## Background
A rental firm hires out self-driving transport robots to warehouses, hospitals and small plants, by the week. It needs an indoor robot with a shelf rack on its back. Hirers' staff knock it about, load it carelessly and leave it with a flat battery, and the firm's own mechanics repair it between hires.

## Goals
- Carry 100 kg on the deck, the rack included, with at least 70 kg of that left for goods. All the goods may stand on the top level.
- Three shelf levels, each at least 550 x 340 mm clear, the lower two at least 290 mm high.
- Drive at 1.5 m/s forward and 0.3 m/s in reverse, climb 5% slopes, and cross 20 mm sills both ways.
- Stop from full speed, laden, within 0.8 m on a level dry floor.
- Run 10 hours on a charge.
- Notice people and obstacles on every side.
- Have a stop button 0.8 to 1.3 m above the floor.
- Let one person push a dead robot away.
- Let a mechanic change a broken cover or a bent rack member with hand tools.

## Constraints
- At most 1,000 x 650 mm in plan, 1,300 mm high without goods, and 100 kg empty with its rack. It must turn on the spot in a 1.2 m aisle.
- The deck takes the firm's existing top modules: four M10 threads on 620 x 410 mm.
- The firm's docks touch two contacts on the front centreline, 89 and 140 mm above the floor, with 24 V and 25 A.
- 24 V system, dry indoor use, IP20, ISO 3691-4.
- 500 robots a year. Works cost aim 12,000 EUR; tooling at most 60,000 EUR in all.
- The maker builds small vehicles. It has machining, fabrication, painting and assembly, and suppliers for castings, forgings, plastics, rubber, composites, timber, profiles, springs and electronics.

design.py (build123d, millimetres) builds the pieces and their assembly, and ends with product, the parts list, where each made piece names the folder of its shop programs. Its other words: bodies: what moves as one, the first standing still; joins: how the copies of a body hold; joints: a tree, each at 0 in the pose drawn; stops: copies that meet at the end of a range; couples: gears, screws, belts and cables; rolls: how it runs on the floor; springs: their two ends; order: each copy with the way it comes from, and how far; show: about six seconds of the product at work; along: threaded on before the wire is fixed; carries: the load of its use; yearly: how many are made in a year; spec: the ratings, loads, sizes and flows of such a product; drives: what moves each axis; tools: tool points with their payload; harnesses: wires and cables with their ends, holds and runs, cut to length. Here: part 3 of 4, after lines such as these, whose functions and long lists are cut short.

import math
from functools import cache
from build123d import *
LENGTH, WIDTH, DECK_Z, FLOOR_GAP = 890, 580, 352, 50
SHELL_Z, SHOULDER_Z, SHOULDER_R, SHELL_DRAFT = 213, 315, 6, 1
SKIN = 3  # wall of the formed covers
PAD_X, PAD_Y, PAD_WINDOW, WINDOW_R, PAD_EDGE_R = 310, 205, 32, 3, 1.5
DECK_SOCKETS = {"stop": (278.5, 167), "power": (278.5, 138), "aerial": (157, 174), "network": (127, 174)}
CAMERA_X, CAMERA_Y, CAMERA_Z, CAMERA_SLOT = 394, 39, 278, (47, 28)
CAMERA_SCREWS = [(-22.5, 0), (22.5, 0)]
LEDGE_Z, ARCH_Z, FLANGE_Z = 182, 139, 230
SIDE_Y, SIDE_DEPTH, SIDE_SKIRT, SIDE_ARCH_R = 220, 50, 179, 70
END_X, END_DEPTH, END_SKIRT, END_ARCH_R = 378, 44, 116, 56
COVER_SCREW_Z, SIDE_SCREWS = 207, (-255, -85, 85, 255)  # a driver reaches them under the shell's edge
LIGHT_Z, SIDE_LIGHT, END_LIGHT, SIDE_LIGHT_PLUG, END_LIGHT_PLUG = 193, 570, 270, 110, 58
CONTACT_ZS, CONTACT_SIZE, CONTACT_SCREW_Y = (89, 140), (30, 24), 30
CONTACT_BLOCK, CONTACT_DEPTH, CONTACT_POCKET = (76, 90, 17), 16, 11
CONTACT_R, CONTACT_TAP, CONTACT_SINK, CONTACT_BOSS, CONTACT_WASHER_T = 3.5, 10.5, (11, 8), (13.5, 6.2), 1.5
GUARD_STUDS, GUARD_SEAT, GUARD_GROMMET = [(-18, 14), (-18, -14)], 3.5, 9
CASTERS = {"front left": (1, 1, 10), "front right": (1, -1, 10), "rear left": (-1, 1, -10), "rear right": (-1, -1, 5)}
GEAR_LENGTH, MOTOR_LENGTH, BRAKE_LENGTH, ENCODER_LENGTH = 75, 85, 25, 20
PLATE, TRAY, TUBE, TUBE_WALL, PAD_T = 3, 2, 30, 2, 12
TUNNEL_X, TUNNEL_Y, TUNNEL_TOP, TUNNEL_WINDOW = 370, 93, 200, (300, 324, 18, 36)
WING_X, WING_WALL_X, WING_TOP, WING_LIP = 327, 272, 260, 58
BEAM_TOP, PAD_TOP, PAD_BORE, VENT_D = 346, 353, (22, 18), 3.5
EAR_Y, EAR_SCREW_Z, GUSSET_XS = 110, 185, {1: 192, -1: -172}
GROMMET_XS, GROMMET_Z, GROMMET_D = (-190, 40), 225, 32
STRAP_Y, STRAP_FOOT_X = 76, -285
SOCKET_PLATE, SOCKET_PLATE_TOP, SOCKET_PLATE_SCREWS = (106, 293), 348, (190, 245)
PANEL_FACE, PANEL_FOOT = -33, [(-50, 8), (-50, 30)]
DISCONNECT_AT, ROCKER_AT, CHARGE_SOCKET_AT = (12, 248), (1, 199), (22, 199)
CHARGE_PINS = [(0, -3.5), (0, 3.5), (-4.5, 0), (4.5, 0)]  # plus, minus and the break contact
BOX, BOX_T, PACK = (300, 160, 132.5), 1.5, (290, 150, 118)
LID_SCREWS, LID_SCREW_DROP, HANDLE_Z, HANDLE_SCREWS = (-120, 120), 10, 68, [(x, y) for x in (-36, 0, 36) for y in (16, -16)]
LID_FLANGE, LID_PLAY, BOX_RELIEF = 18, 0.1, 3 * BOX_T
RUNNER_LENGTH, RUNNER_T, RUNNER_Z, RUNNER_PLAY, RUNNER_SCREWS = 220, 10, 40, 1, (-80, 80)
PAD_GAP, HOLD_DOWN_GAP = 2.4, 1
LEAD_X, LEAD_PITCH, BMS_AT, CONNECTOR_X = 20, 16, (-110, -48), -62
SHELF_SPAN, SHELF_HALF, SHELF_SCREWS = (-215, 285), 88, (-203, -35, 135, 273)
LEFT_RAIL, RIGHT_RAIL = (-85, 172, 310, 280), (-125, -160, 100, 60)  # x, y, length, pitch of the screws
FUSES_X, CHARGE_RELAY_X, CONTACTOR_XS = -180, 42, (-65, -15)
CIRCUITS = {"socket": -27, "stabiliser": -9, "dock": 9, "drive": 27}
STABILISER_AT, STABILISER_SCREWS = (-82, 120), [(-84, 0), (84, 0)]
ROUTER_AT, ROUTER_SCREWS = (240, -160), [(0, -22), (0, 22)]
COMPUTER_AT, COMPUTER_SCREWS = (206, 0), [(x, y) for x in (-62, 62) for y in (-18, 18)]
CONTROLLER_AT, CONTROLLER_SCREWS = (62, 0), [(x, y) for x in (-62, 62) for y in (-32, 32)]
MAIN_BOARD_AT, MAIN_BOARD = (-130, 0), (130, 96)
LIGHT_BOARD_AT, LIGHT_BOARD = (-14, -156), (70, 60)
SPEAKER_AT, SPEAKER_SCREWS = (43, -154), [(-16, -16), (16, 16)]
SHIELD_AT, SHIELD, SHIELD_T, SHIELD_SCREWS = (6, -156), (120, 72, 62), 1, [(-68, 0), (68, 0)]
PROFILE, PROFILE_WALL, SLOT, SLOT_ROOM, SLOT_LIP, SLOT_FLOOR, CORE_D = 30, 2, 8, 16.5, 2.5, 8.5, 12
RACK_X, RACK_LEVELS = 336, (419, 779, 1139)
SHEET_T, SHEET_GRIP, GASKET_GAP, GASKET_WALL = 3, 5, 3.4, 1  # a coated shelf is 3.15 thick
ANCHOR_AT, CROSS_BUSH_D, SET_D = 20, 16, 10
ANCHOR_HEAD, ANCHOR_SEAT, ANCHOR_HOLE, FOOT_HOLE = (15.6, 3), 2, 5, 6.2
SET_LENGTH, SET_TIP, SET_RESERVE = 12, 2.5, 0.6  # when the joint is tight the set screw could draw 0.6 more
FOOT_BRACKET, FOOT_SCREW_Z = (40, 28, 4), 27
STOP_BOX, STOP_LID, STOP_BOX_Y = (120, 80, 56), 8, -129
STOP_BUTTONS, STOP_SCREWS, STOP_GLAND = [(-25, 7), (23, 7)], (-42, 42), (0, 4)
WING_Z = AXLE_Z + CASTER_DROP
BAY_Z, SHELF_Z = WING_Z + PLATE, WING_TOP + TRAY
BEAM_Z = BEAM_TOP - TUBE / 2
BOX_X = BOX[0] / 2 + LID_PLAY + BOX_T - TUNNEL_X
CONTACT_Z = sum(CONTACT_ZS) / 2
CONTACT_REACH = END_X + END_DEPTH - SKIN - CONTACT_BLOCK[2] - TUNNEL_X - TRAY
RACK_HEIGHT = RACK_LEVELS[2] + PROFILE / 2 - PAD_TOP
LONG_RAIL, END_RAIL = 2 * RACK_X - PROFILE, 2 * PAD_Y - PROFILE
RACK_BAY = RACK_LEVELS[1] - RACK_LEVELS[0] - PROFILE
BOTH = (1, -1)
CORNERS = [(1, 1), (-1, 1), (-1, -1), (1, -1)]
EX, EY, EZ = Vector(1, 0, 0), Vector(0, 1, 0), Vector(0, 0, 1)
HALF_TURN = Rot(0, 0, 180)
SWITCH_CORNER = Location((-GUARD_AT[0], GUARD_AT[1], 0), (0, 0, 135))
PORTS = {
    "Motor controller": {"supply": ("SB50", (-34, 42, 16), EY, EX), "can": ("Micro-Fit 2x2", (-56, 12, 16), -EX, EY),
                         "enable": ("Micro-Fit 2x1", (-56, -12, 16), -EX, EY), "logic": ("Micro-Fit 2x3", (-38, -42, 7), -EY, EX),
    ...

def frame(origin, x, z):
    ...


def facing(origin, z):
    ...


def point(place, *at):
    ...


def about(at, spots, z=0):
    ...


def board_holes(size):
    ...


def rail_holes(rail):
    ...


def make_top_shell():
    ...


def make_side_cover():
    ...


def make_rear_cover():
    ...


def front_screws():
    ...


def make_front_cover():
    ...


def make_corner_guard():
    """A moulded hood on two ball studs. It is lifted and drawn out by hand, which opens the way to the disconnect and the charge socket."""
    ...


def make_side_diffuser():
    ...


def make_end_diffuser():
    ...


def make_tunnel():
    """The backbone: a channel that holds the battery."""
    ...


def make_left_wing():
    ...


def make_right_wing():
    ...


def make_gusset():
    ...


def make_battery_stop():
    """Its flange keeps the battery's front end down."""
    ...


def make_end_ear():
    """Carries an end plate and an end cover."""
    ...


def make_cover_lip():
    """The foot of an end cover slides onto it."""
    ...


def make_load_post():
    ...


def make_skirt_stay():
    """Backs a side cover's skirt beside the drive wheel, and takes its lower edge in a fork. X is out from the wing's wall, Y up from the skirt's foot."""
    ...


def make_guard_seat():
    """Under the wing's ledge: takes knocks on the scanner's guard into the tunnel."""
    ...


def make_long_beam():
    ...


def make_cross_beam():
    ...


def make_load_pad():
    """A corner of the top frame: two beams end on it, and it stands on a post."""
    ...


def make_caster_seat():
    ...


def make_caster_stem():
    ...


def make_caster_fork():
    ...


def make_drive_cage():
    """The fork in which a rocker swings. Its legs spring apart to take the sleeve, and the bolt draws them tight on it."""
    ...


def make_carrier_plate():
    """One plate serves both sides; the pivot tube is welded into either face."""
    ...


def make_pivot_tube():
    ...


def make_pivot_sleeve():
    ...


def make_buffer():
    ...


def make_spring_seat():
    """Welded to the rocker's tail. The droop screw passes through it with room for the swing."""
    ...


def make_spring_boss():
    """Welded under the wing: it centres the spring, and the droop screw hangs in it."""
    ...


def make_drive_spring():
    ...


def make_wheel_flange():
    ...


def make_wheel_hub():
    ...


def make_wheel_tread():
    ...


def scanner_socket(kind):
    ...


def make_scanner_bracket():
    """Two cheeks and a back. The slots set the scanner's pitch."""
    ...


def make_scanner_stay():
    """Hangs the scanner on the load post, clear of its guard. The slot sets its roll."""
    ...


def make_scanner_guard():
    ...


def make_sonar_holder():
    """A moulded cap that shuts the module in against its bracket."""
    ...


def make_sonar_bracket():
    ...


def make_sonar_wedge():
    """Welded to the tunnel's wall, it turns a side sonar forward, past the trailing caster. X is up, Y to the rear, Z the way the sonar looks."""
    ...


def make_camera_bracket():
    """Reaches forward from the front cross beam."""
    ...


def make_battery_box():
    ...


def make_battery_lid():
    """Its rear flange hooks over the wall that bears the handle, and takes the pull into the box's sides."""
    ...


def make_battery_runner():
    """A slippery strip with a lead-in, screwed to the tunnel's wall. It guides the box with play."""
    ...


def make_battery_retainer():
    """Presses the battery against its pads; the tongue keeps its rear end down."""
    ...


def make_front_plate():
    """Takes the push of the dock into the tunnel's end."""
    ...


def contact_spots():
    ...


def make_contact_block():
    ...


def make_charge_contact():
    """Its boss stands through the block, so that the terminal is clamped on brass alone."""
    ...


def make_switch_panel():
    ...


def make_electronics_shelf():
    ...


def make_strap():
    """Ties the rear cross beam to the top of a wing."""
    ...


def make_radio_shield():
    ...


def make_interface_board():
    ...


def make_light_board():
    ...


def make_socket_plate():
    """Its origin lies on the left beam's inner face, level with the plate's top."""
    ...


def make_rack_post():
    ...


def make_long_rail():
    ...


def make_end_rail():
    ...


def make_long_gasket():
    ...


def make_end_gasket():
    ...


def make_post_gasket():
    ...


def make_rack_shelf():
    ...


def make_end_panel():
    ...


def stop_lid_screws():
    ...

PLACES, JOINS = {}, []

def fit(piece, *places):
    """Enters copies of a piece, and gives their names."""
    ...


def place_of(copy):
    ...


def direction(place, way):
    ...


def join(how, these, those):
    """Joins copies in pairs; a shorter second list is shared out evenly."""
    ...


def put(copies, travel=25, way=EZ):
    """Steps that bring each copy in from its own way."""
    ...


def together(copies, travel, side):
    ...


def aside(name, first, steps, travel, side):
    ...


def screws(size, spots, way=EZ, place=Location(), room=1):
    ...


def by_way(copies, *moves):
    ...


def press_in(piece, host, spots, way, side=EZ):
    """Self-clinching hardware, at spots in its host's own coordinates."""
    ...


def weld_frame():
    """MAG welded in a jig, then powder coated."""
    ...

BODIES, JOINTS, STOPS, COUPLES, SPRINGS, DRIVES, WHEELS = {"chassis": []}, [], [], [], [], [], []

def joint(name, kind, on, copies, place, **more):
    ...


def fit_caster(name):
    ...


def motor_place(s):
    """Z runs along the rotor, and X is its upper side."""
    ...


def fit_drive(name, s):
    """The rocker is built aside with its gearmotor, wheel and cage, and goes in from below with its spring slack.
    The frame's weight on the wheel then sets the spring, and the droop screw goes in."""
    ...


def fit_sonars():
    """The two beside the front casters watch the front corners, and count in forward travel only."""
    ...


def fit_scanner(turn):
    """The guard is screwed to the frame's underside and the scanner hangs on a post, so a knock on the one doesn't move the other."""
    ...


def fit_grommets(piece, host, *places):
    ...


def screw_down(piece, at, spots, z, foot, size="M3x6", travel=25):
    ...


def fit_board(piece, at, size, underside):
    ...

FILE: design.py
def clip_on(piece, rail_piece, rail, *xs):
    units = fit(piece, *[Pos(x, rail[1], BAY_Z + 7.5) for x in xs])
    join("snap", units, [f"{rail_piece}-1"])
    return put(units, 72) if rail is LEFT_RAIL else by_way(units, EZ * 12, EY * 17, EZ * 180)


def fit_electrics():
    steps = []
    for s, host in zip(BOTH, ("Left wing-1", "Right wing-1")):
        steps += fit_grommets("Wall grommet", host, *[facing((x, s * TUNNEL_Y, GROMMET_Z), EY * s) for x in GROMMET_XS])
    rear, shelf = -PAD_X - TUBE / 2, fit("Electronics shelf", Pos(0, 0, WING_TOP))
    hardware = (press_in("Clinch nut M4", shelf, about(COMPUTER_AT, COMPUTER_SCREWS) + about(CONTROLLER_AT, CONTROLLER_SCREWS), -EZ)
                + press_in("Board standoff", shelf, about(MAIN_BOARD_AT, board_holes(MAIN_BOARD)), EZ, -EZ))
    return steps + [
        *screw_down("Long DIN rail", LEFT_RAIL, rail_holes(LEFT_RAIL), BAY_Z, 1, "M3x4"),
        *screw_down("Short DIN rail", RIGHT_RAIL, rail_holes(RIGHT_RAIL), BAY_Z, 1, "M3x4"),
        *screw_down("Stabiliser", STABILISER_AT, STABILISER_SCREWS, BAY_Z, 1.5, "M3x5"),
        *screw_down("Access point", ROUTER_AT, ROUTER_SCREWS, BAY_Z, 3),
        *screw_down("Speaker", SPEAKER_AT, SPEAKER_SCREWS, BAY_Z, 3),
        *fit_board("Light board", LIGHT_BOARD_AT, LIGHT_BOARD, WING_Z),
        *clip_on("Fuse block", "Long DIN rail", LEFT_RAIL, FUSES_X),
        *clip_on("Contactor", "Long DIN rail", LEFT_RAIL, *CONTACTOR_XS),
        *clip_on("Charge relay", "Long DIN rail", LEFT_RAIL, CHARGE_RELAY_X),
        *clip_on("Safety controller", "Short DIN rail", RIGHT_RAIL, RIGHT_RAIL[0]),
        *put(fit("Strap", *[Pos(rear, s * STRAP_Y, WING_TOP) for s in BOTH]), 60, -EX),
        *screws("M4x12", [(rear - TRAY, s * STRAP_Y, BEAM_Z) for s in BOTH], -EX),
        *screws("M3x5", [(STRAP_FOOT_X, s * STRAP_Y, SHELF_Z) for s in BOTH]),
        *aside("shelf", shelf, hardware, 100, EZ), *screws("M3x5", [(x, s * STRAP_Y, SHELF_Z) for x in SHELF_SCREWS for s in BOTH]),
        *screw_down("Motor controller", CONTROLLER_AT, CONTROLLER_SCREWS, SHELF_Z, 3, "M4x8"),
        *screw_down("Computer", COMPUTER_AT, COMPUTER_SCREWS, SHELF_Z, 3, "M4x8"),
        *fit_board("Interface board", MAIN_BOARD_AT, MAIN_BOARD, WING_TOP)]


def on_panel(at, x=EY):
    return SWITCH_CORNER * frame((PANEL_FACE, *at), x, EX)


def fit_switches():
    panel = fit("Switch panel", SWITCH_CORNER * Pos(0, 0, BAY_Z))
    switch, spindle, knob = (fit(f"Disconnect {part}", on_panel(DISCONNECT_AT)) for part in ("switch", "spindle", "knob"))
    rocker = fit("Rocker switch", on_panel(ROCKER_AT, EZ))
    join("press", knob, spindle)  # a square drives it, and a centre screw keeps it on
    join("snap", rocker, panel)
    joint("disconnect", "hinge", "chassis", spindle + knob, on_panel(DISCONNECT_AT), range=[0, 90], holds_by=switch + spindle)
    return [*by_way(panel, EZ * 25, direction(SWITCH_CORNER, EX * 120)),
            *screws("M3x6", about((0, 0), PANEL_FOOT, BAY_Z + PLATE), place=SWITCH_CORNER),
            *put(fit("Charge socket", on_panel(CHARGE_SOCKET_AT))),
            *put(fit("Nut M16", on_panel(CHARGE_SOCKET_AT) * Pos(0, 0, -PLATE - 4)), 22, -EZ), *put(rocker),
            *by_way(switch + spindle, direction(SWITCH_CORNER, EX * -45), EZ * 40, EX * -150),
            *put(fit("Nut M22", on_panel(DISCONNECT_AT))), *put(knob)]


def fit_cameras():
    front = PAD_X + TUBE / 2
    cameras = fit("Depth camera", *[frame((CAMERA_X, s * CAMERA_Y, CAMERA_Z), EY, EX) for s in BOTH])
    spots = [point(place_of(c), *p, -TRAY) for c in cameras for p in CAMERA_SCREWS]
    return (aside("cameras", fit("Camera bracket", Pos(front, 0, BEAM_Z)), put(cameras) + screws("M3x6", spots, -EX), 30, EX)
            + screws("M4x12", [(front + TRAY, s * STRAP_Y, BEAM_Z) for s in BOTH], EX))


def fit_deck_sockets():
    inner = PAD_Y - TUBE / 2
    places = [Pos(*at, SOCKET_PLATE_TOP) for at in DECK_SOCKETS.values()]
    deck_sockets, caps = fit("Deck socket", *places), fit("Socket cap", *[p * Pos(0, 0, 4) for p in places[1:]])
    steps = put(deck_sockets) + put(fit("Nut M16", *[p * Pos(0, 0, -TRAY - 4) for p in places]), way=-EZ) + put(caps)
    return (aside("deck sockets", fit("Socket plate", Pos(0, inner, SOCKET_PLATE_TOP)), steps, 30, EZ)
            + screws("M4x12", [(x, inner - TRAY, BEAM_Z) for x in SOCKET_PLATE_SCREWS], -EY, room=80))


CONTACT_PLACE = frame((TUNNEL_X + TRAY + CONTACT_REACH, 0, CONTACT_Z), EY, EX)
END_PLATE = frame((TUNNEL_X, 0, EAR_SCREW_Z), EY, EX)


def fit_dock_contacts():
    contacts = fit("Charge contact", *[CONTACT_PLACE * Pos(*p, CONTACT_BLOCK[2] - CONTACT_POCKET) for p in contact_spots()])
    washers = fit("Contact washer", *[place_of(c) * facing((0, 0, -CONTACT_BOSS[1]), -EZ) for c in contacts])
    terminals = fit("Contact screw", *[place_of(w) * Pos(0, 0, CONTACT_WASHER_T) for w in washers])
    plate = fit("Front plate", END_PLATE)
    nuts = press_in("Clinch nut M5", plate, [(s * CONTACT_SCREW_Y, CONTACT_Z - EAR_SCREW_Z, 0) for s in BOTH], -EZ)
    return [*aside("front plate", plate, nuts, 60, EX), *screws("M3x5", [(s * EAR_Y, 0, TRAY) for s in BOTH], place=END_PLATE),
            *fit_grommets("Plate grommet", "Front plate-1", *[facing((TUNNEL_X, CONTACT_SCREW_Y + 6, z), EX) for z in CONTACT_ZS]),
            *put(fit("Contact standoff", *[facing((TUNNEL_X + TRAY, s * CONTACT_SCREW_Y, CONTACT_Z), EX) for s in BOTH])),
            *aside("dock contacts", fit("Contact block", CONTACT_PLACE), put(contacts) + put(washers) + put(terminals), 30, EX),
            *screws("M5x16", [(s * CONTACT_SCREW_Y, 0, CONTACT_BLOCK[2] - CONTACT_SINK[1]) for s in BOTH], place=CONTACT_PLACE)]


BOX_PLACE = Pos(BOX_X, 0, FLOOR_GAP + PLATE)
LID_PLACE = BOX_PLACE * Pos(0, 0, BOX[2])


def fit_battery():
    runners = fit("Battery runner", *[BOX_PLACE * frame((0, s * (TUNNEL_Y - PLATE), RUNNER_Z + s * RUNNER_T / 2), EX, EZ * -s) for s in BOTH])
    box, pack = fit("Battery box", BOX_PLACE), fit("Battery pack", BOX_PLACE * Pos(0, 0, BOX_T))
    pads = fit("Rubber pad", *[BOX_PLACE * facing((BOX[0] / 2 + PAD_GAP, 0, z), EX) for z in (22, 105)])
    lid = fit("Battery lid", LID_PLACE)
    join("glue", pads, ["Battery stop-1"])
    join("glue", pack, box)
    join("rests", box, ["Tunnel-1"])
    steps = [*press_in("Clinch nut M3", box, [(BOX_T - BOX[0] / 2, y, HANDLE_Z + z) for y, z in HANDLE_SCREWS], EX),
             *[step for s in BOTH for step in
               press_in("Clinch nut M3", box, [(x, s * (BOX_T - BOX[1] / 2), BOX[2] - LID_SCREW_DROP) for x in LID_SCREWS], EY * s)],
             *put(fit("Battery handle", BOX_PLACE * frame((-BOX[0] / 2, 0, HANDLE_Z), -EY, -EX))),
             *screws("M3x5", [(-BOX[0] / 2 - 1.5, y, HANDLE_Z + z) for y, z in HANDLE_SCREWS], -EX, BOX_PLACE),
             *put(pack, 140), *aside("battery lid", lid, press_in("Clinch nut M3", lid, [(CONNECTOR_X, s * 9.5, 0) for s in BOTH], -EZ), 25, EZ),
             *[step for s in BOTH for step in
               screws("M3x5", [(x, s * (BOX[1] / 2 + BOX_T + LID_PLAY), -LID_SCREW_DROP) for x in LID_SCREWS], EY * s, LID_PLACE)],
             *fit_grommets("Lid grommet", "Battery lid-1", LID_PLACE * Pos(LEAD_X, 0)),
             *put(fit("Battery connector", LID_PLACE * Pos(CONNECTOR_X, 0, BOX_T) * HALF_TURN)),
             *screws("M3x20", [(CONNECTOR_X, s * 9.5, BOX_T + 17) for s in BOTH], place=LID_PLACE)]
    return [*put(runners, way=EY),
            *[step for s in BOTH for step in screws("M3x10", [(x, s * TUNNEL_Y, RUNNER_Z) for x in RUNNER_SCREWS], EY * s, BOX_PLACE)],
            *put(pads, way=-EZ), *aside("battery", box, steps, 360, -EX),
            *put(fit("Battery retainer", HALF_TURN * END_PLATE), 60),
            *screws("M3x6", [(s * EAR_Y, 0, PLATE) for s in BOTH], place=HALF_TURN * END_PLATE)]


SIDE_COVER = frame((0, -SIDE_Y, FLOOR_GAP), EX, -EY)
END_COVER = frame((END_X, 0, FLOOR_GAP), EY, EX)


def fit_cover(name, piece, kind, place, screw_xs):
    cover, light = fit(piece, place), place * Pos(0, LIGHT_Z - FLOOR_GAP, SKIN)
    strip, lens = fit(f"{kind} LED strip", light), fit(f"{kind} diffuser", light)
    join("glue", strip + lens, cover)
    return (aside(name, cover, put(strip) + put(lens), 70, direction(place, EZ))
            + put(fit("Cover screw", *[place * Pos(x, COVER_SCREW_Z - FLOOR_GAP, SKIN) for x in screw_xs])))


def fit_corner_guard(name, corner, host):
    grommets = fit("Guard grommet", *[corner * Pos(*p, WING_Z) for p in GUARD_STUDS])
    studs = fit("Guard stud", *[corner * facing((*p, BAY_Z + GUARD_SEAT), -EZ) for p in GUARD_STUDS])
    join("snap", grommets + studs, [host, host] + grommets)
    return [*put(grommets, 8), {"group": name, "steps": [{"put": fit("Corner guard", corner * Pos(0, 0, ARCH_Z))}, *put(studs)]},
            *by_way([f"@{name}"], EZ * 12, direction(corner, EX * 90))]


def fit_covers():
    pads = fit("Rubber pad", *[facing((a * 220, b * PAD_Y, BEAM_TOP), -EZ) for a, b in CORNERS])
    shell = fit("Top shell", Pos(0, 0, SHELL_Z))
    join("glue", pads, ["Long beam-1", "Long beam-2"])
    join("rests", shell * 4, pads)
    return [*put(fit("Cover standoff", *[facing((a * TUNNEL_X, b * EAR_Y, COVER_SCREW_Z), EX * a) for a, b in CORNERS])),
            *screw_down("Radio shield", SHIELD_AT, SHIELD_SCREWS, BAY_Z, SHIELD_T, "M3x4", 78),
            *fit_cover("right cover", "Side cover", "Side", SIDE_COVER, SIDE_SCREWS),
            *fit_cover("left cover", "Side cover", "Side", HALF_TURN * SIDE_COVER, SIDE_SCREWS),
            *fit_cover("front cover", "Front cover", "End", END_COVER, (-EAR_Y, EAR_Y)),
            *put(fit("Sunk screw M4x12", *[END_COVER * Pos(*p) for p in front_screws()])),
            *fit_cover("rear cover", "Rear cover", "End", HALF_TURN * END_COVER, (-EAR_Y, EAR_Y)),
            *put(pads, way=-EZ), *put(shell, 160),
            *fit_corner_guard("rear guard", SWITCH_CORNER, "Left wing-1"), *fit_corner_guard("front guard", HALF_TURN * SWITCH_CORNER, "Right wing-1")]


STOP_PLACE = frame((STOP_LID - RACK_X - PROFILE / 2, STOP_BOX_Y, RACK_LEVELS[2] - (PROFILE + STOP_BOX[1]) / 2), -EY, -EX)
PANEL_BAYS = {-1: 0, 1: 1}  # the rear panel stands on the lowest level, the front one on the middle level


def fit_gasket(kind, host, middle, into, along):
    strip = fit(f"{kind} gasket", frame(middle, into, along))
    join("snap", strip, host)
    return put(strip, 12, EX)


def rail_place(out, level):
    """A rail's first slot faces its shelf, and its second an end panel; on the rear middle rail it is the other way round."""
    x, y = (-EZ, -out) if level == 1 and out == -EX else (-out, -EZ if level == 2 else EZ)
    return frame(out * (RACK_X if out.X else PAD_Y) + EZ * RACK_LEVELS[level], x, x.cross(y))


def connector_place(out, level, toward):
    """Where a set screw's axis crosses its rail's; Z points out of the rail."""
    reach = (END_RAIL if out.X else LONG_RAIL) / 2 - ANCHOR_AT
    return Pos(toward * reach) * rail_place(out, level) * frame((0, 0, 0), EZ, -EY)


def fit_rails(kind, out, along):
    """The three rails of one side with their cross bushes, pushed onto their anchors, and their gaskets."""
    steps = []
    for level in range(3):
        place = rail_place(out, level)
        rail, bushes = fit(f"{kind} rail", place), fit("Cross bush", *[connector_place(out, level, along * s) for s in BOTH])
        steps += aside(f"{rail[0]} with bushes", rail, put(bushes, 30), 35, along) + fit_gasket(kind, rail, place.position, -out, along)
        if out.X and level - PANEL_BAYS[out.X] in (0, 1):
            steps += fit_gasket(kind, rail, place.position, EZ if level == PANEL_BAYS[out.X] else -EZ, along)
    return steps


def tighten(out, toward):
    """The set screws at one end of a side's rails."""
    top = Pos(0, 0, ANCHOR_SEAT + SET_RESERVE + SET_LENGTH)
    return put(fit("Set screw", *[connector_place(out, level, toward) * top for level in range(3)]), 15)


def build_post(a, b):
    """A post with its six anchors: each goes in along the slot and is given a quarter turn."""
    foot = Vector(a * RACK_X, b * PAD_Y, 0)
    post = fit("Rack post", Location(foot + EZ * (PAD_TOP + RACK_HEIGHT / 2), (0, 0, 180 + 90 * CORNERS.index((a, b)))))
    cap = fit("Post cap", place_of(post[0]) * Pos(0, 0, RACK_HEIGHT / 2))
    join("press", cap, post)  # the peg has crush ribs
    steps = [{"put": post}, *put(cap), *put(fit("Slot nut", rack_foot(a, b) * frame((0, 0, FOOT_SCREW_Z), -EZ, EX)), 40, EX)]
    for way, out in ((EX * -a, EY * b), (EY * -b, EX * a)):
        for level, z in enumerate(RACK_LEVELS):
            at, screw_side = foot + way * (PROFILE / 2) + EZ * z, Vector(direction(rail_place(out, level), -EY))
            anchor = fit("Rail anchor", frame(at, screw_side if screw_side.Z else screw_side.cross(way), way))
            steps.append({**put(anchor, 15)[0], "turn": {"at": list(at), "axis": list(way), "angle": 90}})
    middle = foot + EZ * (RACK_LEVELS[PANEL_BAYS[a]] + (RACK_BAY + PROFILE) / 2)
    return steps + fit_gasket("Post", post, middle, EY * -b, EZ)


def build_ladder(name, b):
    """One side of the rack, flat on the bench."""
    return [*build_post(-1, b), *fit_rails("Long", EY * b, EX), *tighten(EY * b, -EX),
            {"group": name, "steps": build_post(1, b)}, *together([f"@{name}"], 35, EX), *tighten(EY * b, EX)]


def rack_foot(a, b):
    return frame((a * (RACK_X - PROFILE / 2), b * PAD_Y, PAD_TOP), EX * -a, EZ)

def fit_stop_box():
    buttons, lid_steps = [STOP_PLACE * Pos(*at, STOP_LID) for at in STOP_BUTTONS], []
    for name, body, top, place, travel in (("stop button", "Stop switch", "Stop mushroom", buttons[0], 4),
                                           ("reset button", "Reset switch", "Reset cap", buttons[1], 4)):
        pair = fit(body, place) + fit(top, place)
        # The stop latches when pushed and is pulled to release; the reset springs back. Both stand as held by their unit
        joint(name, "slide", "chassis", pair[1:], place, range=[-travel, 0], holds_by=pair)
        STOPS.extend({"joint": name, "at": at, "between": pair} for at in (-travel, 0))
        lid_steps += put(pair, 30) + put(fit("Nut M22", place * Pos(0, 0, -8)), way=-EZ)
    return [*put(fit("Stop box", STOP_PLACE), way=-EY),
            *screws("M6x8", [(x, STOP_BOX[1] / 2 - 2.5, STOP_LID - PROFILE / 2) for x in STOP_SCREWS], -EY, STOP_PLACE),
            *put(fit("Cable gland", STOP_PLACE * facing((*STOP_GLAND, STOP_LID - STOP_BOX[2]), -EZ))),
            *aside("stop buttons", fit("Stop box lid", STOP_PLACE), lid_steps, 40, -EX),
            *screws("M3x10", about((0, 0), stop_lid_screws(), STOP_LID - 4), place=STOP_PLACE)]


def fit_rack():
    """It is built lying on its right side: the end rails stand up, the sheets slide down between them, and the left side closes it."""
    feet = [rack_foot(a, b) for a, b in CORNERS]
    shelves = fit("Rack shelf", *[Pos(0, 0, z - GASKET_GAP / 2) for z in RACK_LEVELS])
    panels = fit("End panel", *[frame((a * RACK_X - GASKET_GAP / 2, 0, RACK_LEVELS[level] + (RACK_BAY + PROFILE) / 2), EY, EX)
                                for a, level in PANEL_BAYS.items()])
    box_nuts = fit("Slot nut", *[STOP_PLACE * frame((x, STOP_BOX[1] / 2, STOP_LID - PROFILE / 2), EX, -EY) for x in STOP_SCREWS])
    steps = build_ladder("front right post", -1)
    for out in (EX, -EX):
        steps += fit_rails("End", out, EY) + tighten(out, -EY)
    steps += [*together(shelves + panels + box_nuts, 2 * PAD_Y, EY), {"group": "left side", "steps": build_ladder("front left post", 1)},
              *together(["@left side"], 35, EY), *tighten(EX, EY), *tighten(-EX, EY)]
    return [*put(fit("Foot bracket", *feet)),
            *put(fit("Deck bolt", *[Pos(a * PAD_X, b * PAD_Y, PAD_TOP + FOOT_BRACKET[2]) for a, b in CORNERS]), 45),
            {"group": "rack", "steps": steps}, *together(["@rack"], 50, EZ),
            *[step for foot in feet for step in screws("M6x16", [(2.5, 0, FOOT_SCREW_Z)], EX, foot, 40)]]


BASE_STEPS = [*weld_frame(), *fit_sonars(), *fit_scanner(Location()), *fit_scanner(HALF_TURN),
              *[step for name in CASTERS for step in fit_caster(name)], *fit_drive("left", 1), *fit_drive("right", -1),
              *fit_switches(), *fit_dock_contacts(), *fit_battery(), *fit_deck_sockets(), *fit_electrics(), *fit_cameras()]
COVER_STEPS = fit_covers() + put(fit("Stop plug", Location((*DECK_SOCKETS["stop"], DECK_Z), (0, 0, 215)))) + fit_rack()
STOP_STEPS = fit_stop_box()


# ---------------------------------------------------------------- wiring
# Rails: BAT, 24 V from the battery (50 A fuse, 16 mm2) over the disconnect to the fuse block. From there DRIVE (40 A, 10 mm2, over both
# contactors to the motor controller), DOCK (30 A, 6 mm2, over the charge relay), CHARGE (20 A, 4 mm2) and RAW (10 A, 1.5 mm2, to the
# stabiliser). The stabiliser gives +24V, 6 A, to the interface board, which switches and fuses it for computer and access point (2 A),
# safety controller with scanners, coils and drive logic (2 A), brakes (1.5 A), lights (1.5 A), charge relay (0.5 A) and deck (a
# self-resetting 1.5 A fuse that feeds nothing else), and makes 5 V 1 A for the ultrasound.
# Each motor (15 A, 30 A peak in its phases) and encoder has its own plug on the motor controller: harnesses "Left motor"
# and so on. Peak torque is for low speed, and the controller is set to draw no more than 35 A.
# Each brake (0.4 A) hangs on a two-pole safe output of the safety controller, and the same cable brings its release switch to a safe
# input ("Left safety", "Right safety"). While a lever is off its switch, or the cable is broken, the contactors stay open.
# They also stay open while a plug is in the charging socket, whose break contact goes to a safe input ("Charge socket").
# Scanners and stop button go to the safety controller ("Front scanner", "Rear scanner", "Deck stop", "Rack stop"). It feeds each
# encoder's safe sin/cos channel itself, in the brake's harness, and sets the scanners' fields by them; a dead or unplugged channel
# is a fault, not standstill. To stop, it orders a braking ramp and then drops brakes, enable and contactors ("Safety outputs"), at once
# if the ramp isn't kept. "Drive logic" keeps the motor controller, its encoders and its CAN alive meanwhile, and precharges its
# capacitors: the contactors close only on READY. The scanners' range data go to the computer ("Front ranges", "Rear ranges"), and the
# cameras are on its USB. Ultrasound, on switch and the battery's CAN go to the interface board ("Front sonars", "Rear signals"). The on
# switch has the board turn those branches on, and off once the computer has shut down. There is no fan, and no mains voltage aboard.
# A charge lasts 10 h or 20 km: the electronics take 570 Wh (an estimated mean of 57 W), motors and brakes 260, of 860 Wh that are usable.

HARNESSES, MOUNTS = [], {}
SHELF, BEFORE_SHELF, BEFORE_COVERS = "Electronics shelf-1", "Strap-2", "Cover standoff-2"


def end(on, by, at, out, row=None, **more):
    return {"on": on, "by": by, "at": list(at), "out": list(out), **({"row": list(row)} if row else {}), **more}


def terminal(on, by, at, out, row=None, **more):
    """An end that is given in its piece's own coordinates."""
    place = place_of(on)
    return end(on, by, point(place, *at), direction(place, out), row and direction(place, row), **more)


def port(unit, name):
    return terminal(f"{unit}-1", *PORTS[unit][name], keyed="labelled and coded")


def plug(ref, on="Interface board-1"):
    return {"board": on, "ref": ref}


def mount(host, spot, normal, along, d):
    """A tie on a self-adhesive mount, for a bundle d across."""
    base = fit("Tie mount", frame(spot, along, normal))
    join("glue", base, [host])
    MOUNTS.setdefault(host, []).extend(base)
    return {"tie": base[0], "at": list(Vector(spot) + normal * (4.8 + d / 2)), "along": list(along)}


def under(beam, x, y, d):
    """A tie round one of the top beams."""
    return {"tie": beam, "at": [x, y, BEAM_TOP - TUBE - 0.3 - d / 2], "along": list(EX if "Long" in beam else EY)}


def named(prefix, holds):
    return {f"{prefix}{k}": hold for k, hold in enumerate(holds, 1)}


def through(prefix, count, pitch):
    """A run through evenly spaced ties in a row."""
    return [item for k in range(1, count + 1) for item in (f"{prefix}{k}", pitch + 0.5)][:-1]


def braided(*run):
    return {"via": list(run), "cover": "braid"}


def fork(at, along):
    return {"at": list(at), "along": list(along)}


def harness(name, ends, holds, *runs, wires=(), cables=(), after=BEFORE_COVERS):
    HARNESSES.append({"name": name, "after": after, "ends": ends, "holds": holds, "runs": list(runs), "wires": list(wires), "cables": list(cables)})


def pair(net, a, b, size, amps, first=1):
    return [[net, f"{a}.{first}", f"{b}.1", f"{size} red", amps], ["GND", f"{a}.{first + 1}", f"{b}.2", f"{size} black", amps]]


def trio(a, first, b, supply, signal, amps):
    return [[net, f"{a}.{first + k}", f"{b}.{k + 1}", f"AWG24 {colour}", current] for k, (net, colour, current) in
            enumerate(((supply, "red", amps), (signal, "yellow", 0.01), ("GND", "black", amps)))]


def cable(kind, d, a, b, *nets, amps=0.3):
    colours = ("brown", "white", "green", "yellow", "grey", "pink", "blue")
    cores = [[net, str(k + 1), str(k + 1), colours[k], amps] for k, net in enumerate(nets)]
    return [{"kind": kind, "d": d, "from": a, "to": b, **({"cores": cores} if cores else {"amps": amps})}]


def circuit(name):
    return terminal("Fuse block-1", "ferrule", (CIRCUITS[name], 23, 45), EZ, EX, pitch=8)


def stud(s):
    return terminal("Disconnect switch-1", "ring M6", (s * 11, 0, -35), EY, -EZ)


def pole(k, s):
    return terminal(f"Contactor-{k}", "ferrule", (s * 7, -21, 62), EZ)


def wire_power():
    heavy, drive, dock, charge = (f"{area} mm2 silicone" for area in (16, 10, 6, 4))
    harness("Battery leads", {"pack": terminal("Battery pack-1", "lead", (LEAD_X, 0, PACK[2]), EZ, EY, pitch=LEAD_PITCH),
                              "plug": terminal("Battery connector-1", "solder", (-22, 0, 9.5), -EX, EY, pitch=LEAD_PITCH)}, {},
            ["pack", 76, "plug"], wires=pair("BAT", "pack", "plug", heavy, 40), after="Battery connector-1")
    harness("Battery cable", {"bat": terminal("Battery connector-1", "SB50", (24, 0, 9.5), EX, EY), "switch": stud(1),
                              "minus": terminal("Fuse block-1", "ferrule", (0, -22, 45), EZ)},
            {"t": mount("Left wing-1", (-255, 76, WING_TOP), EZ, EY, 15), "y": fork((-255, 108, 276), EY)},
            ["bat", 205, (-363, 5, 222), (-335, 15, 247), (-285, 25, 262), "t", 33, "y"],
            ["y", 140, (-215, 140, 285), "minus"], ["y", 120, (-290, 135, 292), "switch"],
            wires=[["BAT", "bat.1", "switch.1", f"{heavy} red", 40], ["GND", "bat.2", "minus.1", f"{heavy} black", 40]])
    harness("Switch link", {"switch": stud(-1), "plus": terminal("Fuse block-1", "ferrule", (-27, -22, 45), EZ)}, {},
            ["switch", 180, (-300, 172, 283), (-235, 158, 262), "plus"], wires=[["BUS", "switch.1", "plus.1", f"{heavy} red", 40]])
    cups = {str(n): list(point(place_of("Charge socket-1"), *at, -22)) for n, at in enumerate(CHARGE_PINS, 1)}
    harness("Charge socket", {"socket": terminal("Charge socket-1", "solder", (0, 0, -22), -EZ, EY, pins=cups), "fuse": circuit("socket"),
                              "plc": port("Safety controller", "charger")},
            {"t": mount("Left wing-1", (-285, 150, BAY_Z), EZ, EX, 9.6), "w": mount("Left wing-1", (-285, TUNNEL_Y + PLATE, 235), EY, EZ, 2.8),
             **named("c", [under("Cross beam-2", -PAD_X, s * 50, 2.8) for s in BOTH]),
             "r": mount("Right wing-1", (-265, -TUNNEL_Y - PLATE, 243), -EY, EX, 2.8)},
            ["socket", 80, (-330, 150, 185), "t", 170, (-238, 170, 215), (-222, 190, 250), "fuse"],
            ["t", 115, (-262, 132, 175), (-280, 106, 205), "w", 120, (-298, 96, 292), *through("c", 2, 100), 130, (-302, -95, 298),
             (-292, -106, 260), "r", 125, (-232, -125, 250), (-218, -155, 264), "plc"],
            wires=[*pair("CHARGE", "socket", "fuse", charge, 15), ["PLUG_TEST", "socket.3", "plc.1", "AWG24 violet", 0.02],
                   ["PLUG_OUT", "socket.4", "plc.2", "AWG24 violet", 0.02]])
    harness("Stabiliser in", {"fuse": circuit("stabiliser"), "in": terminal("Stabiliser-1", "ferrule", (-70, 0, 98), EZ, EY, pitch=9)}, {},
            ["fuse", 170, (-182, 175, 280), (-160, 135, 298), "in"], wires=pair("RAW", "fuse", "in", "1.5 mm2", 6))
    harness("Stabiliser out", {"out": terminal("Stabiliser-1", "ferrule", (-56, 0, 98), EZ, EY, pitch=9), "j": plug("J1")}, {},
            ["out", 135, (-142, 75, 318), "j"], wires=pair("+24V", "out", "j", "0.75 mm2", 5))
    harness("Drive supply", {"fuse": circuit("drive"), "in": pole(1, -1), "out": pole(2, 1), "ctl": port("Motor controller", "supply")},
            {"x": fork((-118, 175, 262), (1, -0.6, 0.3)), "t": mount("Stabiliser-1", (-22, 129, BAY_Z + 98), EZ, EX, 6.5),
             "y": fork((28, 112, 279), -EY)},
            ["fuse", 67, "x"], ["x", 68, "in"], ["x", 114, "t", 64, (10, 130, 272), "y"], ["out", 98, (8, 148, 280), "y"], ["y", 39, "ctl"],
            wires=[["DRIVE", "fuse.1", "in.1", f"{drive} red", 35], ["MOTORS", "out.1", "ctl.1", f"{drive} red", 35],
                   ["GND", "fuse.2", "ctl.2", f"{drive} black", 35]])
    harness("Contactor link", {"a": pole(1, 1), "b": pole(2, -1)}, {}, ["a", 107, (-40, 151, 262), "b"],
            wires=[["LINK", "a.1", "b.1", f"{drive} red", 35]])
    # The rings go under their screws before the block goes onto its standoffs
    rings = {name: end(f"Contact screw-{k}", "ring M5", place_of(f"Contact screw-{k}").position, EY, -EX) for k, name in ((1, "minus"), (2, "plus"))}
    harness("Dock", {**rings, "relay": terminal("Charge relay-1", "ferrule", (0, -21, 50), EZ, EX, pitch=12), "fuse": circuit("dock")},
            {**named("t", [mount("Tunnel-1", (x, TUNNEL_Y - PLATE, 150), -EY, EX, 11) for x in (300, 200, 100)]),
             "y": fork((46, 122, 258), EZ), **named("b", [under("Long beam-1", x, 211, 11) for x in (-20, -110)])},
            *[[name, length, (385, 36, z), (360, 36, z), "t1"] for name, length, z in zip(rings, (165, 140), CONTACT_ZS)],
            [*through("t", 3, 100), 185, (52, 60, 195), (GROMMET_XS[1], 78, GROMMET_Z), (GROMMET_XS[1], 100, GROMMET_Z), "y"],
            ["y", 100, (45, 137, 280), "relay"], ["y", 150, (35, 165, 305), *through("b", 2, 90), 135, "fuse"],
            wires=[["DOCK_IN", "plus.1", "relay.1", f"{dock} red", 25], ["DOCK", "relay.2", "fuse.1", f"{dock} red", 25],
                   ["GND", "minus.1", "fuse.2", f"{dock} black", 25]], after=BEFORE_SHELF)


def motor_lead(piece, s, along, radius, outward=10):
    """A lead that leaves the top of a gearmotor straight up, so far along the rotor and so far outboard of it."""
    high = radius if piece == "Motor stator" else math.sqrt(radius ** 2 - outward ** 2)
    return end(f"{piece}-{BOTH.index(s) + 1}", "lead", point(motor_place(s), high, -s * outward, along), EZ, EY)


def wire_drive(side, s):
    """Each lead rises above the rocker's pivot, where the motor moves least, through the windows of cage and wing."""
    def lead(name, start, d, free, tail, **what):
        socket = port("Motor controller", f"{side} {name}")
        x = socket["at"][0]
        harness(f"{side} {name}".capitalize(), {"m": start, "ctl": socket}, {"t": mount(SHELF, (x, s * 78, SHELF_Z), EZ, EY, d)},
                ["m", free, (*start["at"][:2], 185), (x + 14, s * 145, 245), "t", tail, "ctl"], **what)

    lead("motor", motor_lead("Motor stator", s, 76, 30), 8.2, 200, 22.1,
         wires=[[f"{side}_{phase}", f"m.{n}", f"ctl.{n}", f"2.5 mm2 silicone {colour}", 15]
                for n, (phase, colour) in enumerate(zip("UVW", ("yellow", "green", "blue")), 1)])
    lead("encoder", motor_lead("Motor encoder", s, MOTOR_LENGTH + BRAKE_LENGTH + 5, 25), 5.2, 195, 28.1,
         cables=cable("7x0.14 screened robot cable", 5.2, "m", "ctl",
                      *[f"{side}_{net}" for net in ("5V", "0V", "A", "B", "H1", "H2", "H3")], amps=0.1))


def scanner(k, kind="M12 8"):
    return terminal(f"Scanner body-{k}", kind, scanner_socket(kind), -EX)


STOP_NETS = ("TEST1", "STOP1", "TEST2", "STOP2", "RESET_FEED", "RESET")


def wire_safety():
    def scanner_cable(name):
        return cable("6x0.14 screened cable", 5, "eye", "plc", "+24V_SAFE", "GND", *[f"{name}_{net}" for net in ("OSSD1", "OSSD2", "A", "B")])

    def coil(k):
        return terminal(f"Contactor-{k}", "ferrule", (0, 21, 62), EZ, EX, pitch=8)

    def drive_safety(side, s, holds, *runs):
        def nets(*names):
            return [f"{side}_{name}" for name in names]

        harness(f"{side} safety".capitalize(),
                {"encoder": motor_lead("Motor encoder", s, MOTOR_LENGTH + BRAKE_LENGTH + 14, 25), "speed": port("Safety controller", f"{side} speed"),
                 "brake": motor_lead("Motor brake", s, MOTOR_LENGTH + 7, 28, 18), "out": port("Safety controller", f"{side} brake")}, holds, *runs,
                cables=cable("6x0.14 screened twisted-pair robot cable", 5, "encoder", "speed",
                             *nets("SAFE_5V", "SAFE_0V", "SIN", "SIN_N", "COS", "COS_N"), amps=0.1)
                + cable("4x0.25 robot cable", 4.8, "brake", "out", *nets("BRAKE", "BRAKE_RETURN", "LEVER_TEST", "LEVER_HOME"), amps=0.4),
                after="Radio shield-1")

    harness("Safety supply", {"j": plug("J4"), "plc": port("Safety controller", "supply")}, {}, ["j", 125, (-141, -88, 322), "plc"],
            wires=[*pair("+24V_SAFE", "j", "plc", "AWG20", 1.4), ["+24V_BRAKE", "j.3", "plc.3", "AWG20 red", 0.8],
                   ["GND", "j.4", "plc.4", "AWG20 black", 0.8]])
    harness("Drive logic", {"ctl": port("Motor controller", "logic"), "plc": port("Safety controller", "drive")},
            {"t": mount(SHELF, (CONTROLLER_AT[0] - 38, -78, SHELF_Z), EZ, EY, 4.8)},
            ["ctl", 28.1, "t", 195, (-10, -140, 295), (-68, -168, 322), "plc"],
            cables=cable("4x0.25 cable", 4.8, "ctl", "plc", "+24V_SAFE", "GND", "HALT", "READY"))
    drive_safety("left", 1, {**named("t", [mount(SHELF, (134, y, SHELF_Z), EZ, EY, 8.4) for y in (56, -63)]),
                             **named("w", [mount("Right wing-1", (x, -TUNNEL_Y - PLATE, 243), -EY, EX, 8.4) for x in (67, 5)])},
                 ["encoder", 212, (149, 152, 185), (140, 142, 245), "t1"], ["brake", 225, (117, 162, 185), (128, 158, 250), "t1"],
                 through("t", 2, 119), braided("t2", 106, (124, -103, 264), "w1"), through("w", 2, 62), ["w2", 85, "speed"], ["w2", 87, "out"])
    drive_safety("right", -1, {"t": mount("Radio shield-1", (5, -174, BAY_Z + SHIELD[2] + SHIELD_T), EZ, EX, 8.4)},
                 ["encoder", 218, (149, -158, 185), (115, -178, 236), "t"], ["brake", 190, (117, -163, 185), (85, -172, 232), "t"],
                 ["t", 80, "speed"], ["t", 81, "out"])
    harness("Rear scanner", {"eye": scanner(2), "plc": port("Safety controller", "rear scanner")},
            {"t": mount("Right wing-1", (-252, -76, WING_TOP), EZ, EX, 5)},
            ["eye", 130, "t", 180, (-205, -88, 295), (-178, -118, 332), "plc"], cables=scanner_cable("REAR"))
    harness("Front scanner", {"eye": scanner(1), "plc": port("Safety controller", "front scanner")},
            {**named("c", [under("Cross beam-1", 319, s * 95, 5) for s in BOTH]),
             **named("b", [under("Long beam-2", x, -206, 5) for x in (240, 120, 0)])},
            ["eye", 68, *through("c", 2, 190), 155, *through("b", 3, 120), 255, (-45, -186, 313), (-88, -166, 332), "plc"],
            cables=scanner_cable("FRONT"))
    harness("Deck stop", {"deck": terminal("Deck socket-1", "lead", (0, 0, -16), -EZ), "plc": port("Safety controller", "stop")},
            {**named("c", [mount("Cross beam-1", (PAD_X - 1, y, BEAM_TOP - TUBE), -EZ, EY, 5.6) for y in (70, -75)]),
             **named("b", [under("Long beam-2", x, -198, 5.6) for x in (246, 114, -18)])},
            ["deck", 125, (287, 135, 303), *through("c", 2, 145), 160, *through("b", 3, 132), 150, (-70, -186, 311), (-116, -178, 326), "plc"],
            cables=cable("6x0.25 cable", 5.6, "deck", "plc", *STOP_NETS, amps=0.02))
    harness("Safety outputs", {"plc": port("Safety controller", "outputs"), "en": port("Motor controller", "enable"), "k1": coil(1), "k2": coil(2)},
            {"t1": mount(SHELF, (-50, -58, SHELF_Z), EZ, EY, 5.8), "t2": mount(SHELF, (-50, 58, SHELF_Z), EZ, EY, 5),
             "y": fork((-42, 190, 275), -EZ)},
            ["plc", 125, (-72, -112, 318), "t1", 120, "t2", 155, (-46, 125, 290), (-44, 168, 298), "y", 50, "k1"], ["y", 55, "k2"], ["t1", 80, "en"],
            wires=[[net, a, b, f"0.5 mm2 {colour}", 0.2] for net, a, b, colour in (
                ("K1", "plc.1", "k1.1", "blue"), ("GND", "plc.2", "k1.2", "black"), ("K2", "plc.3", "k2.1", "blue"),
                ("GND", "plc.4", "k2.2", "black"), ("WATCH_FEED", "plc.5", "k1.3", "violet"), ("WATCH_LINK", "k1.4", "k2.3", "violet"),
                ("WATCH", "k2.4", "plc.6", "violet"), ("ENABLE", "plc.7", "en.1", "orange"), ("GND", "plc.8", "en.2", "black"))])


def wire_data():
    def network(name, a, b, holds, *run):
        harness(name, {"a": a, "b": port("Access point", b)}, holds, ["a", *run, "b"], cables=cable("Cat6", 5, "a", "b", amps=0.1))

    def ranges(k, side, holds, *run):
        harness(f"{side} ranges".capitalize(), {"eye": scanner(k, "M8 4"), "pc": port("Computer", f"{side} scanner")}, holds, ["eye", *run, "pc"],
                cables=cable("4x0.14 screened twisted-pair cable", 4.4, "eye", "pc", *[f"{side}_{net}" for net in ("TX", "TX_N", "RX", "RX_N")], amps=0.05))

    ranges(1, "front", {"t": mount("Left wing-1", (312, 76, WING_TOP), EZ, EY, 4.4)}, 95, "t", 108, (314, 40, 260))
    ranges(2, "rear", named("b", [mount("Long beam-2", (x, TUBE / 2 - PAD_Y, BEAM_Z), EY, EX, 4.4) for x in (-200, -62, 76)]),
           185, *through("b", 3, 138), 215)
    for k, side in ((1, "left"), (2, "right")):
        harness(f"{side} camera".capitalize(),
                {"eye": terminal(f"Depth camera-{k}", "USB-C", (0, 0, 0), -EZ, EX), "pc": port("Computer", f"{side} camera")},
                {}, ["eye", 95, "pc"], cables=cable("USB cable", 4, "eye", "pc", amps=0.4))
    network("Computer network", port("Computer", "network"), "computer", {}, 110, (243, -130, 298))
    network("Safety network", port("Safety controller", "network"), "safety", named("b", [under("Long beam-2", x, -213, 5) for x in (40, 140)]),
            125, *through("b", 2, 100), 130, (195, -175, 298))
    network("Deck network", terminal("Deck socket-4", "lead", (0, 0, -16), -EZ), "deck",
            {"t": mount("Motor controller-1", (84, 10, SHELF_Z + 28), EZ, EY, 5)}, 195, (115, 135, 300), "t", 325, (130, -105, 318), (230, -150, 318))
    harness("Aerial", {"deck": terminal("Deck socket-3", "lead", (0, 0, -16), -EZ), "ap": port("Access point", "aerial")},
            {"t": mount("Motor controller-1", (105, 10, SHELF_Z + 28), EZ, EY, 2.8)},
            ["deck", 195, (140, 135, 302), "t", 320, (150, -85, 322), (255, -135, 318), "ap"], cables=cable("coax", 2.8, "deck", "ap", amps=0.1))
    harness("Drive CAN", {"j": plug("J5"), "ctl": port("Motor controller", "can")}, {}, {"via": ["j", 90, (-52, 18, 298), "ctl"], "cover": "twisted"},
            wires=[[net, f"j.{n}", f"ctl.{n}", f"AWG24 {colour}", 0.05]
                   for n, (net, colour) in enumerate((("CANH", "yellow"), ("CANL", "green"), ("GND", "black")), 1)])
    harness("Computer supply", {"j": plug("J3"), "pc": port("Computer", "supply"), "com": port("Computer", "serial"),
                                "ap": port("Access point", "supply")},
            {"t": mount("Motor controller-1", (30, -28, SHELF_Z + 28), EZ, EX, 5.2), "y": fork((140, -92, 288), EX)},
            ["j", 140, (-60, -35, 312), "t", 140, (95, -60, 297), "y", 39, "com"], ["y", 60, "pc"], ["y", 120, (190, -135, 280), "ap"],
            wires=[*pair("+24V_PC", "j", "pc", "AWG20", 1.1), *pair("+24V_PC", "j", "ap", "AWG20", 0.3, 3),
                   *[[net, f"j.{4 + n}", f"com.{n}", f"AWG24 {colour}", 0.01]
                     for n, (net, colour) in enumerate((("TX>PC_RX", "white"), ("RX>PC_TX", "grey"), ("GND", "black")), 1)]])
    harness("Deck power", {"j": plug("J2"), "deck": terminal("Deck socket-2", "solder", (0, 0, -16), -EZ, EY, pitch=4),
                           "coil": terminal("Charge relay-1", "ferrule", (0, 21, 50), EZ, EX, pitch=12)},
            {"t": mount(SHELF, (-110, 76, SHELF_Z), EZ, EY, 5), "t1": under("Long beam-1", -10, 198, 5),
             "t2": under("Long beam-1", 95, 198, 3.5), "t3": mount("Long beam-1", (215, PAD_Y, BEAM_TOP - TUBE), -EZ, EX, 3.5)},
            ["j", 60, (-110, 48, 298), "t"], braided("t", 190, (-85, 150, 305), "t1"), ["t1", 105.5, "t2", 121, "t3", 115, (268, 158, 308), "deck"],
            ["t1", 125, (32, 195, 285), "coil"],
            wires=[*pair("+24V_DECK", "j", "deck", "AWG20", 1), ["+24V_RELAY", "j.3", "coil.1", "AWG20 red", 0.1],
                   ["COIL", "j.4", "coil.2", "AWG20 blue", 0.1]])


def wire_sonars_and_lights():
    """The looms that run in the tunnel are tied to its walls while its top is open; the shelf lifts off without them."""
    def sonar(k):
        return terminal(f"Sonar module-{k}", "JST PH 3", (0, 0, -6), -EZ, EX, keyed="labelled")

    def strip(kind, k):
        x = SIDE_LIGHT_PLUG if kind == "Side" else END_LIGHT_PLUG
        return terminal(f"{kind} LED strip-{k}", "JST PH 3", (x, 0, -7), -EZ, EX, keyed="black housing")

    def over_wall(a, b):
        return (a * 334, b * 94, 222), (a * 338, b * 112, 200), (a * 358, b * 130, 166)

    def on_wall(x, b, d, z=232):
        return mount("Left wing-1" if b > 0 else "Right wing-1", (x, b * TUNNEL_Y, z), EY * -b, EX, d)

    harness("Front sonars", {"j": {**plug("J6"), "after": "Interface board-1"}, "s1": sonar(1), "s2": sonar(4), "s3": sonar(5), "s4": sonar(6)},
            {**named("t", [on_wall(x, -1, 6.6, 240) for x in (-130, -10, 110, 230)]), "w1": on_wall(308, 1, 4.1), "w2": on_wall(308, -1, 4.1)},
            braided("j", 260, (-178, -65, 305), (-190, -122, 260), (GROMMET_XS[0], -100, GROMMET_Z), (GROMMET_XS[0], -80, GROMMET_Z),
                    *through("t", 4, 120)), braided("t4", 215, (262, -60, 240), (278, 50, 235), "w1"), ["t4", 85, "w2"],
            *[[f"w{k}", 150, *over_wall(1, s), f"s{k}"] for k, s in ((1, 1), (2, -1))],
            *[[f"w{k}", 185, (342, s * 72, 190), (344, s * 68, 110), f"s{k + 2}"] for k, s in ((1, 1), (2, -1))],
            wires=[wire for k in range(1, 5) for wire in trio("j", 3 * k - 2, f"s{k}", "+5V", f"SONAR{k}", 0.02)], after=BEFORE_SHELF)
    harness("Rear signals", {"j": plug("J7"), "s5": sonar(2), "s6": sonar(3),
                             "on": terminal("Rocker switch-1", "spade 4.8", (0, 0, -14), -EZ, EX, pitch=7),
                             "bms": terminal("Battery pack-1", "D-sub 9", (*BMS_AT, BOX[2] + 2), EZ, EX)},
            {"y": fork((-240, 0, 260), (-1, 0, -1)), "w1": on_wall(-308, 1, 3.8), "w2": on_wall(-308, -1, 2.9)},
            ["j", 80, (-203, 0, 294), "y", 125, (-305, -40, 250), "bms"], ["y", 125, "w2", 150, *over_wall(-1, -1), "s6"],
            ["y", 125, "w1", 150, *over_wall(-1, 1), "s5"], ["w1", 160, (-334, 96, 226), (-308, 135, 188), (-308, 165, 195), "on"],
            wires=[*trio("j", 1, "s5", "+5V", "SONAR5", 0.02), *trio("j", 4, "s6", "+5V", "SONAR6", 0.02),
                   *[[net, f"j.{n}", to, f"AWG24 {colour}", 0.05] for n, (net, to, colour) in enumerate((
                       ("ON", "on.1", "white"), ("GND", "on.2", "black"), ("CANH", "bms.7", "yellow"), ("CANL", "bms.2", "green"),
                       ("GND", "bms.3", "black")), 7)]])
    lights = "Light board-1"
    harness("Light feed", {"j": plug("J8"), "l": plug("J1", lights)}, {"t": mount("Right wing-1", (-55, -96, 240), -EY, EZ, 3.4)},
            ["j", 135, (-100, -55, 298), (-62, -98, 275), "t", 80, (-35, -125, 205), "l"],
            wires=[[net, f"j.{n}", f"l.{n}", f"AWG24 {colour}", amps] for n, (net, colour, amps) in enumerate((
                ("+24V_LIGHT>+24V", "red", 0.7), ("GND", "black", 0.7), ("CANH", "yellow", 0.05), ("CANL", "green", 0.05)), 1)])
    harness("Lights", {"j": plug("J2", lights), "left": strip("Side", 2), "front": strip("End", 1), "rear": strip("End", 2)},
            {"y": fork((GROMMET_XS[1], -68, GROMMET_Z - 5), EY), **named("f", [on_wall(x, -1, 3, 212) for x in (130, 250)]),
             **named("r", [on_wall(x, -1, 3, 212) for x in (-30, -140, -250)]), **named("l", [on_wall(x, 1, 3, 212) for x in (-30, -140)])},
            ["j", 107, (10, -122, 199), (GROMMET_XS[1], -102, GROMMET_Z - 5), "y"],
            ["y", 100, *through("f", 2, 120), 230, (295, -40, 205), (335, 45, 198), "front"],
            ["y", 80, *through("r", 3, 110), 175, (-335, -72, 205), "rear"],
            ["y", 190, (15, 50, 216), *through("l", 2, 110), 250, (-178, 80, 222), (GROMMET_XS[0], 95, GROMMET_Z), (-172, 125, 232), (-160, 146, 226),
             (-135, 158, 220), (-112, 175, 200), "left"],
            wires=[wire for k, name in enumerate(("left", "front", "rear"), 1) for wire in trio("j", 3 * k - 2, name, "+24V", f"DATA{k}", 0.2)],
            after=BEFORE_SHELF)
    harness("Right light", {"j": plug("J3", lights), "right": strip("Side", 1)},
            {"t": mount("Right wing-1", (58, PLATE - SIDE_Y, LIGHT_Z), EY, EX, 2.9)},
            ["j", 88, (20, -178, 199), (34, -205, 195), "t", 75, (96, -193, LIGHT_Z), "right"], wires=trio("j", 1, "right", "+24V", "DATA4", 0.2))
    harness("Speaker", {"j": plug("J4", lights), "ls": terminal("Speaker-1", "lead", (-14, 8, 18), EZ, EY)}, {}, ["j", 39, (22, -146, 194), "ls"],
            wires=[["SPK_P", "j.1", "ls.1", "AWG26 red", 0.5], ["SPK_N", "j.2", "ls.2", "AWG26 black", 0.5]])


def wire_rack():
    """From the deck under the low shelf, and up behind the rear right post through the shelves' notches."""
    x, y = 22 - RACK_X, 22 - PAD_Y
    low, deck, gland = RACK_LEVELS[0] - GASKET_GAP / 2, place_of("Stop plug-1"), place_of("Cable gland-1")

    def on_post(z):
        return mount("Rack post-1", (PROFILE / 2 - RACK_X, -PAD_Y, z), EX, EZ, 5.4)

    harness("Rack stop", {"deck": {**terminal("Stop plug-1", "M12 8", (28, 0, 20), EX), "on": "Deck socket-1", "drawn": "Stop plug-1"},
                          "in": {"by": "strip", "at": list(point(gland, 0, 0, -10)), "along": direction(gland, EZ)},
                          "stop": terminal("Stop switch-1", "screw", (0, 0, -26), -EZ, EY, pitch=4),
                          "reset": terminal("Reset switch-1", "screw", (0, 0, -26), -EZ, EY, pitch=8)},
            {**named("t", [mount("Rack shelf-1", point(deck, 140 * k, 0, low - DECK_Z), -EZ, direction(deck, EX), 5.4) for k in range(1, 5)]),
             **named("p", [on_post(z) for z in (490, 600, 710)]), **named("q", [on_post(z) for z in (850, 990)]),
             "gland": {"by": "Cable gland-1", "at": list(point(gland, 0, 0, 12)), "along": direction(gland, EZ)}},
            ["deck", 125, *through("t", 4, 140), 228, (-295, -180, 391), (x, y, low), *through("p", 3, 110), 150, (x, y, RACK_LEVELS[1]),
             *through("q", 2, 140), 200, (-300, -190, 1050), (-245, -150, 1070), "gland", 22, "in"],
            ["in", 35, "stop"], ["in", 33, "reset"], cables=cable("6x0.25 cable", 5.4, "deck", "in", *STOP_NETS, amps=0.02),
            wires=[[net, f"in.{n}", f"stop.{n}" if n < 5 else f"reset.{n - 4}", "0.25 mm2 grey", 0.02] for n, net in enumerate(STOP_NETS, 1)],
            after="Cable gland-1")


def with_mounts(steps):
    """The order of assembly, with each tie mount stuck on once the piece that bears it is in."""
    def copies_in(step):
        return step.get("put", []) + [copy for inner in step.get("steps", []) for copy in copies_in(inner)]

    order, waiting = [], []
    for step in steps:
        waiting += [stick for copy in copies_in(step) for stick in put(MOUNTS.get(copy, []), 40)]
        order.append(step)
        if "put" in step:
            order, waiting = order + waiting, []
    return order


wire_power()
wire_drive("left", 1)
wire_drive("right", -1)
wire_safety()
wire_data()
wire_sonars_and_lights()
wire_rack()


# ---------------------------------------------------------------- the product

def copies(piece, part):
    return [place * part for place in PLACES.get(piece, [])]


if __name__ == "__main__":
    assembly = Compound(children=[
        *copies("Top shell", make_top_shell()),  # Top shell
        *copies("Side cover", make_side_cover()),  # Side cover
        *copies("Front cover", make_front_cover()),  # Front cover
        *copies("Rear cover", make_rear_cover()),  # Rear cover
        *copies("Corner guard", make_corner_guard()),  # Corner guard
        *copies("Side diffuser", make_side_diffuser()),  # Side diffuser
        *copies("End diffuser", make_end_diffuser()),  # End diffuser
        *copies("Tunnel", make_tunnel()),  # Tunnel
        *copies("Left wing", make_left_wing()),  # Left wing
        *copies("Right wing", make_right_wing()),  # Right wing
        *copies("Gusset", make_gusset()),  # Gusset
        *copies("Battery stop", make_battery_stop()),  # Battery stop
        *copies("End ear", make_end_ear()),  # End ear
        *copies("Cover lip", make_cover_lip()),  # Cover lip
        *copies("Load post", make_load_post()),  # Load post
        *copies("Skirt stay", make_skirt_stay()),  # Skirt stay
        *copies("Sonar wedge", make_sonar_wedge()),  # Sonar wedge
        *copies("Guard seat", make_guard_seat()),  # Guard seat
        *copies("Long beam", make_long_beam()),  # Long beam
        *copies("Cross beam", make_cross_beam()),  # Cross beam
        *copies("Load pad", make_load_pad()),  # Load pad
        *copies("Caster seat", make_caster_seat()),  # Caster seat
        *copies("Drive cage", make_drive_cage()),  # Drive cage
        *copies("Scanner bracket", make_scanner_bracket()),  # Scanner bracket
        *copies("Scanner stay", make_scanner_stay()),  # Scanner stay
        *copies("Scanner guard", make_scanner_guard()),  # Scanner guard
        *copies("Switch panel", make_switch_panel()),  # Switch panel
        *copies("Socket plate", make_socket_plate()),  # Socket plate
        *copies("Pivot sleeve", make_pivot_sleeve()),  # Pivot sleeve
        *copies("Carrier plate", make_carrier_plate()),  # Carrier plate
        *copies("Pivot tube", make_pivot_tube()),  # Pivot tube
        *copies("Spring seat", make_spring_seat()),  # Spring seat
        *copies("Spring boss", make_spring_boss()),  # Spring boss
        *copies("Drive spring", make_drive_spring()),  # Drive spring
        *copies("Buffer", make_buffer()),  # Buffer
        *copies("Wheel flange", make_wheel_flange()),  # Wheel flange
        *copies("Wheel hub", make_wheel_hub()),  # Wheel hub
        *copies("Wheel tread", make_wheel_tread()),  # Wheel tread
        *copies("Sonar holder", make_sonar_holder()),  # Sonar holder
        *copies("Sonar bracket", make_sonar_bracket()),  # Sonar bracket
        *copies("Camera bracket", make_camera_bracket()),  # Camera bracket
        *copies("Battery retainer", make_battery_retainer()),  # Battery retainer
        *copies("Front plate", make_front_plate()),  # Front plate
        *copies("Electronics shelf", make_electronics_shelf()),  # Electronics shelf
        *copies("Strap", make_strap()),  # Strap
        *copies("Radio shield", make_radio_shield()),  # Radio shield
        *copies("Battery box", make_battery_box()),  # Battery box
        *copies("Battery lid", make_battery_lid()),  # Battery lid
        *copies("Battery runner", make_battery_runner()),  # Battery runner
        *copies("Contact block", make_contact_block()),  # Contact block
        *copies("Charge contact", make_charge_contact()),  # Charge contact
        *copies("Interface board", make_interface_board()),  # Interface board
        *copies("Light board", make_light_board()),  # Light board
        *copies("Rack post", make_rack_post()),  # Rack post
        *copies("Long rail", make_long_rail()),  # Long rail
        *copies("End rail", make_end_rail()),  # End rail
        *copies("Long gasket", make_long_gasket()),  # Long gasket
        *copies("End gasket", make_end_gasket()),  # End gasket
        *copies("Post gasket", make_post_gasket()),  # Post gasket
        *copies("Rack shelf", make_rack_shelf()),  # Rack shelf
        *copies("End panel", make_end_panel()),  # End panel
        *copies("Caster stem", make_caster_stem()),  # Caster stem
        *copies("Caster fork", make_caster_fork()),  # Caster fork
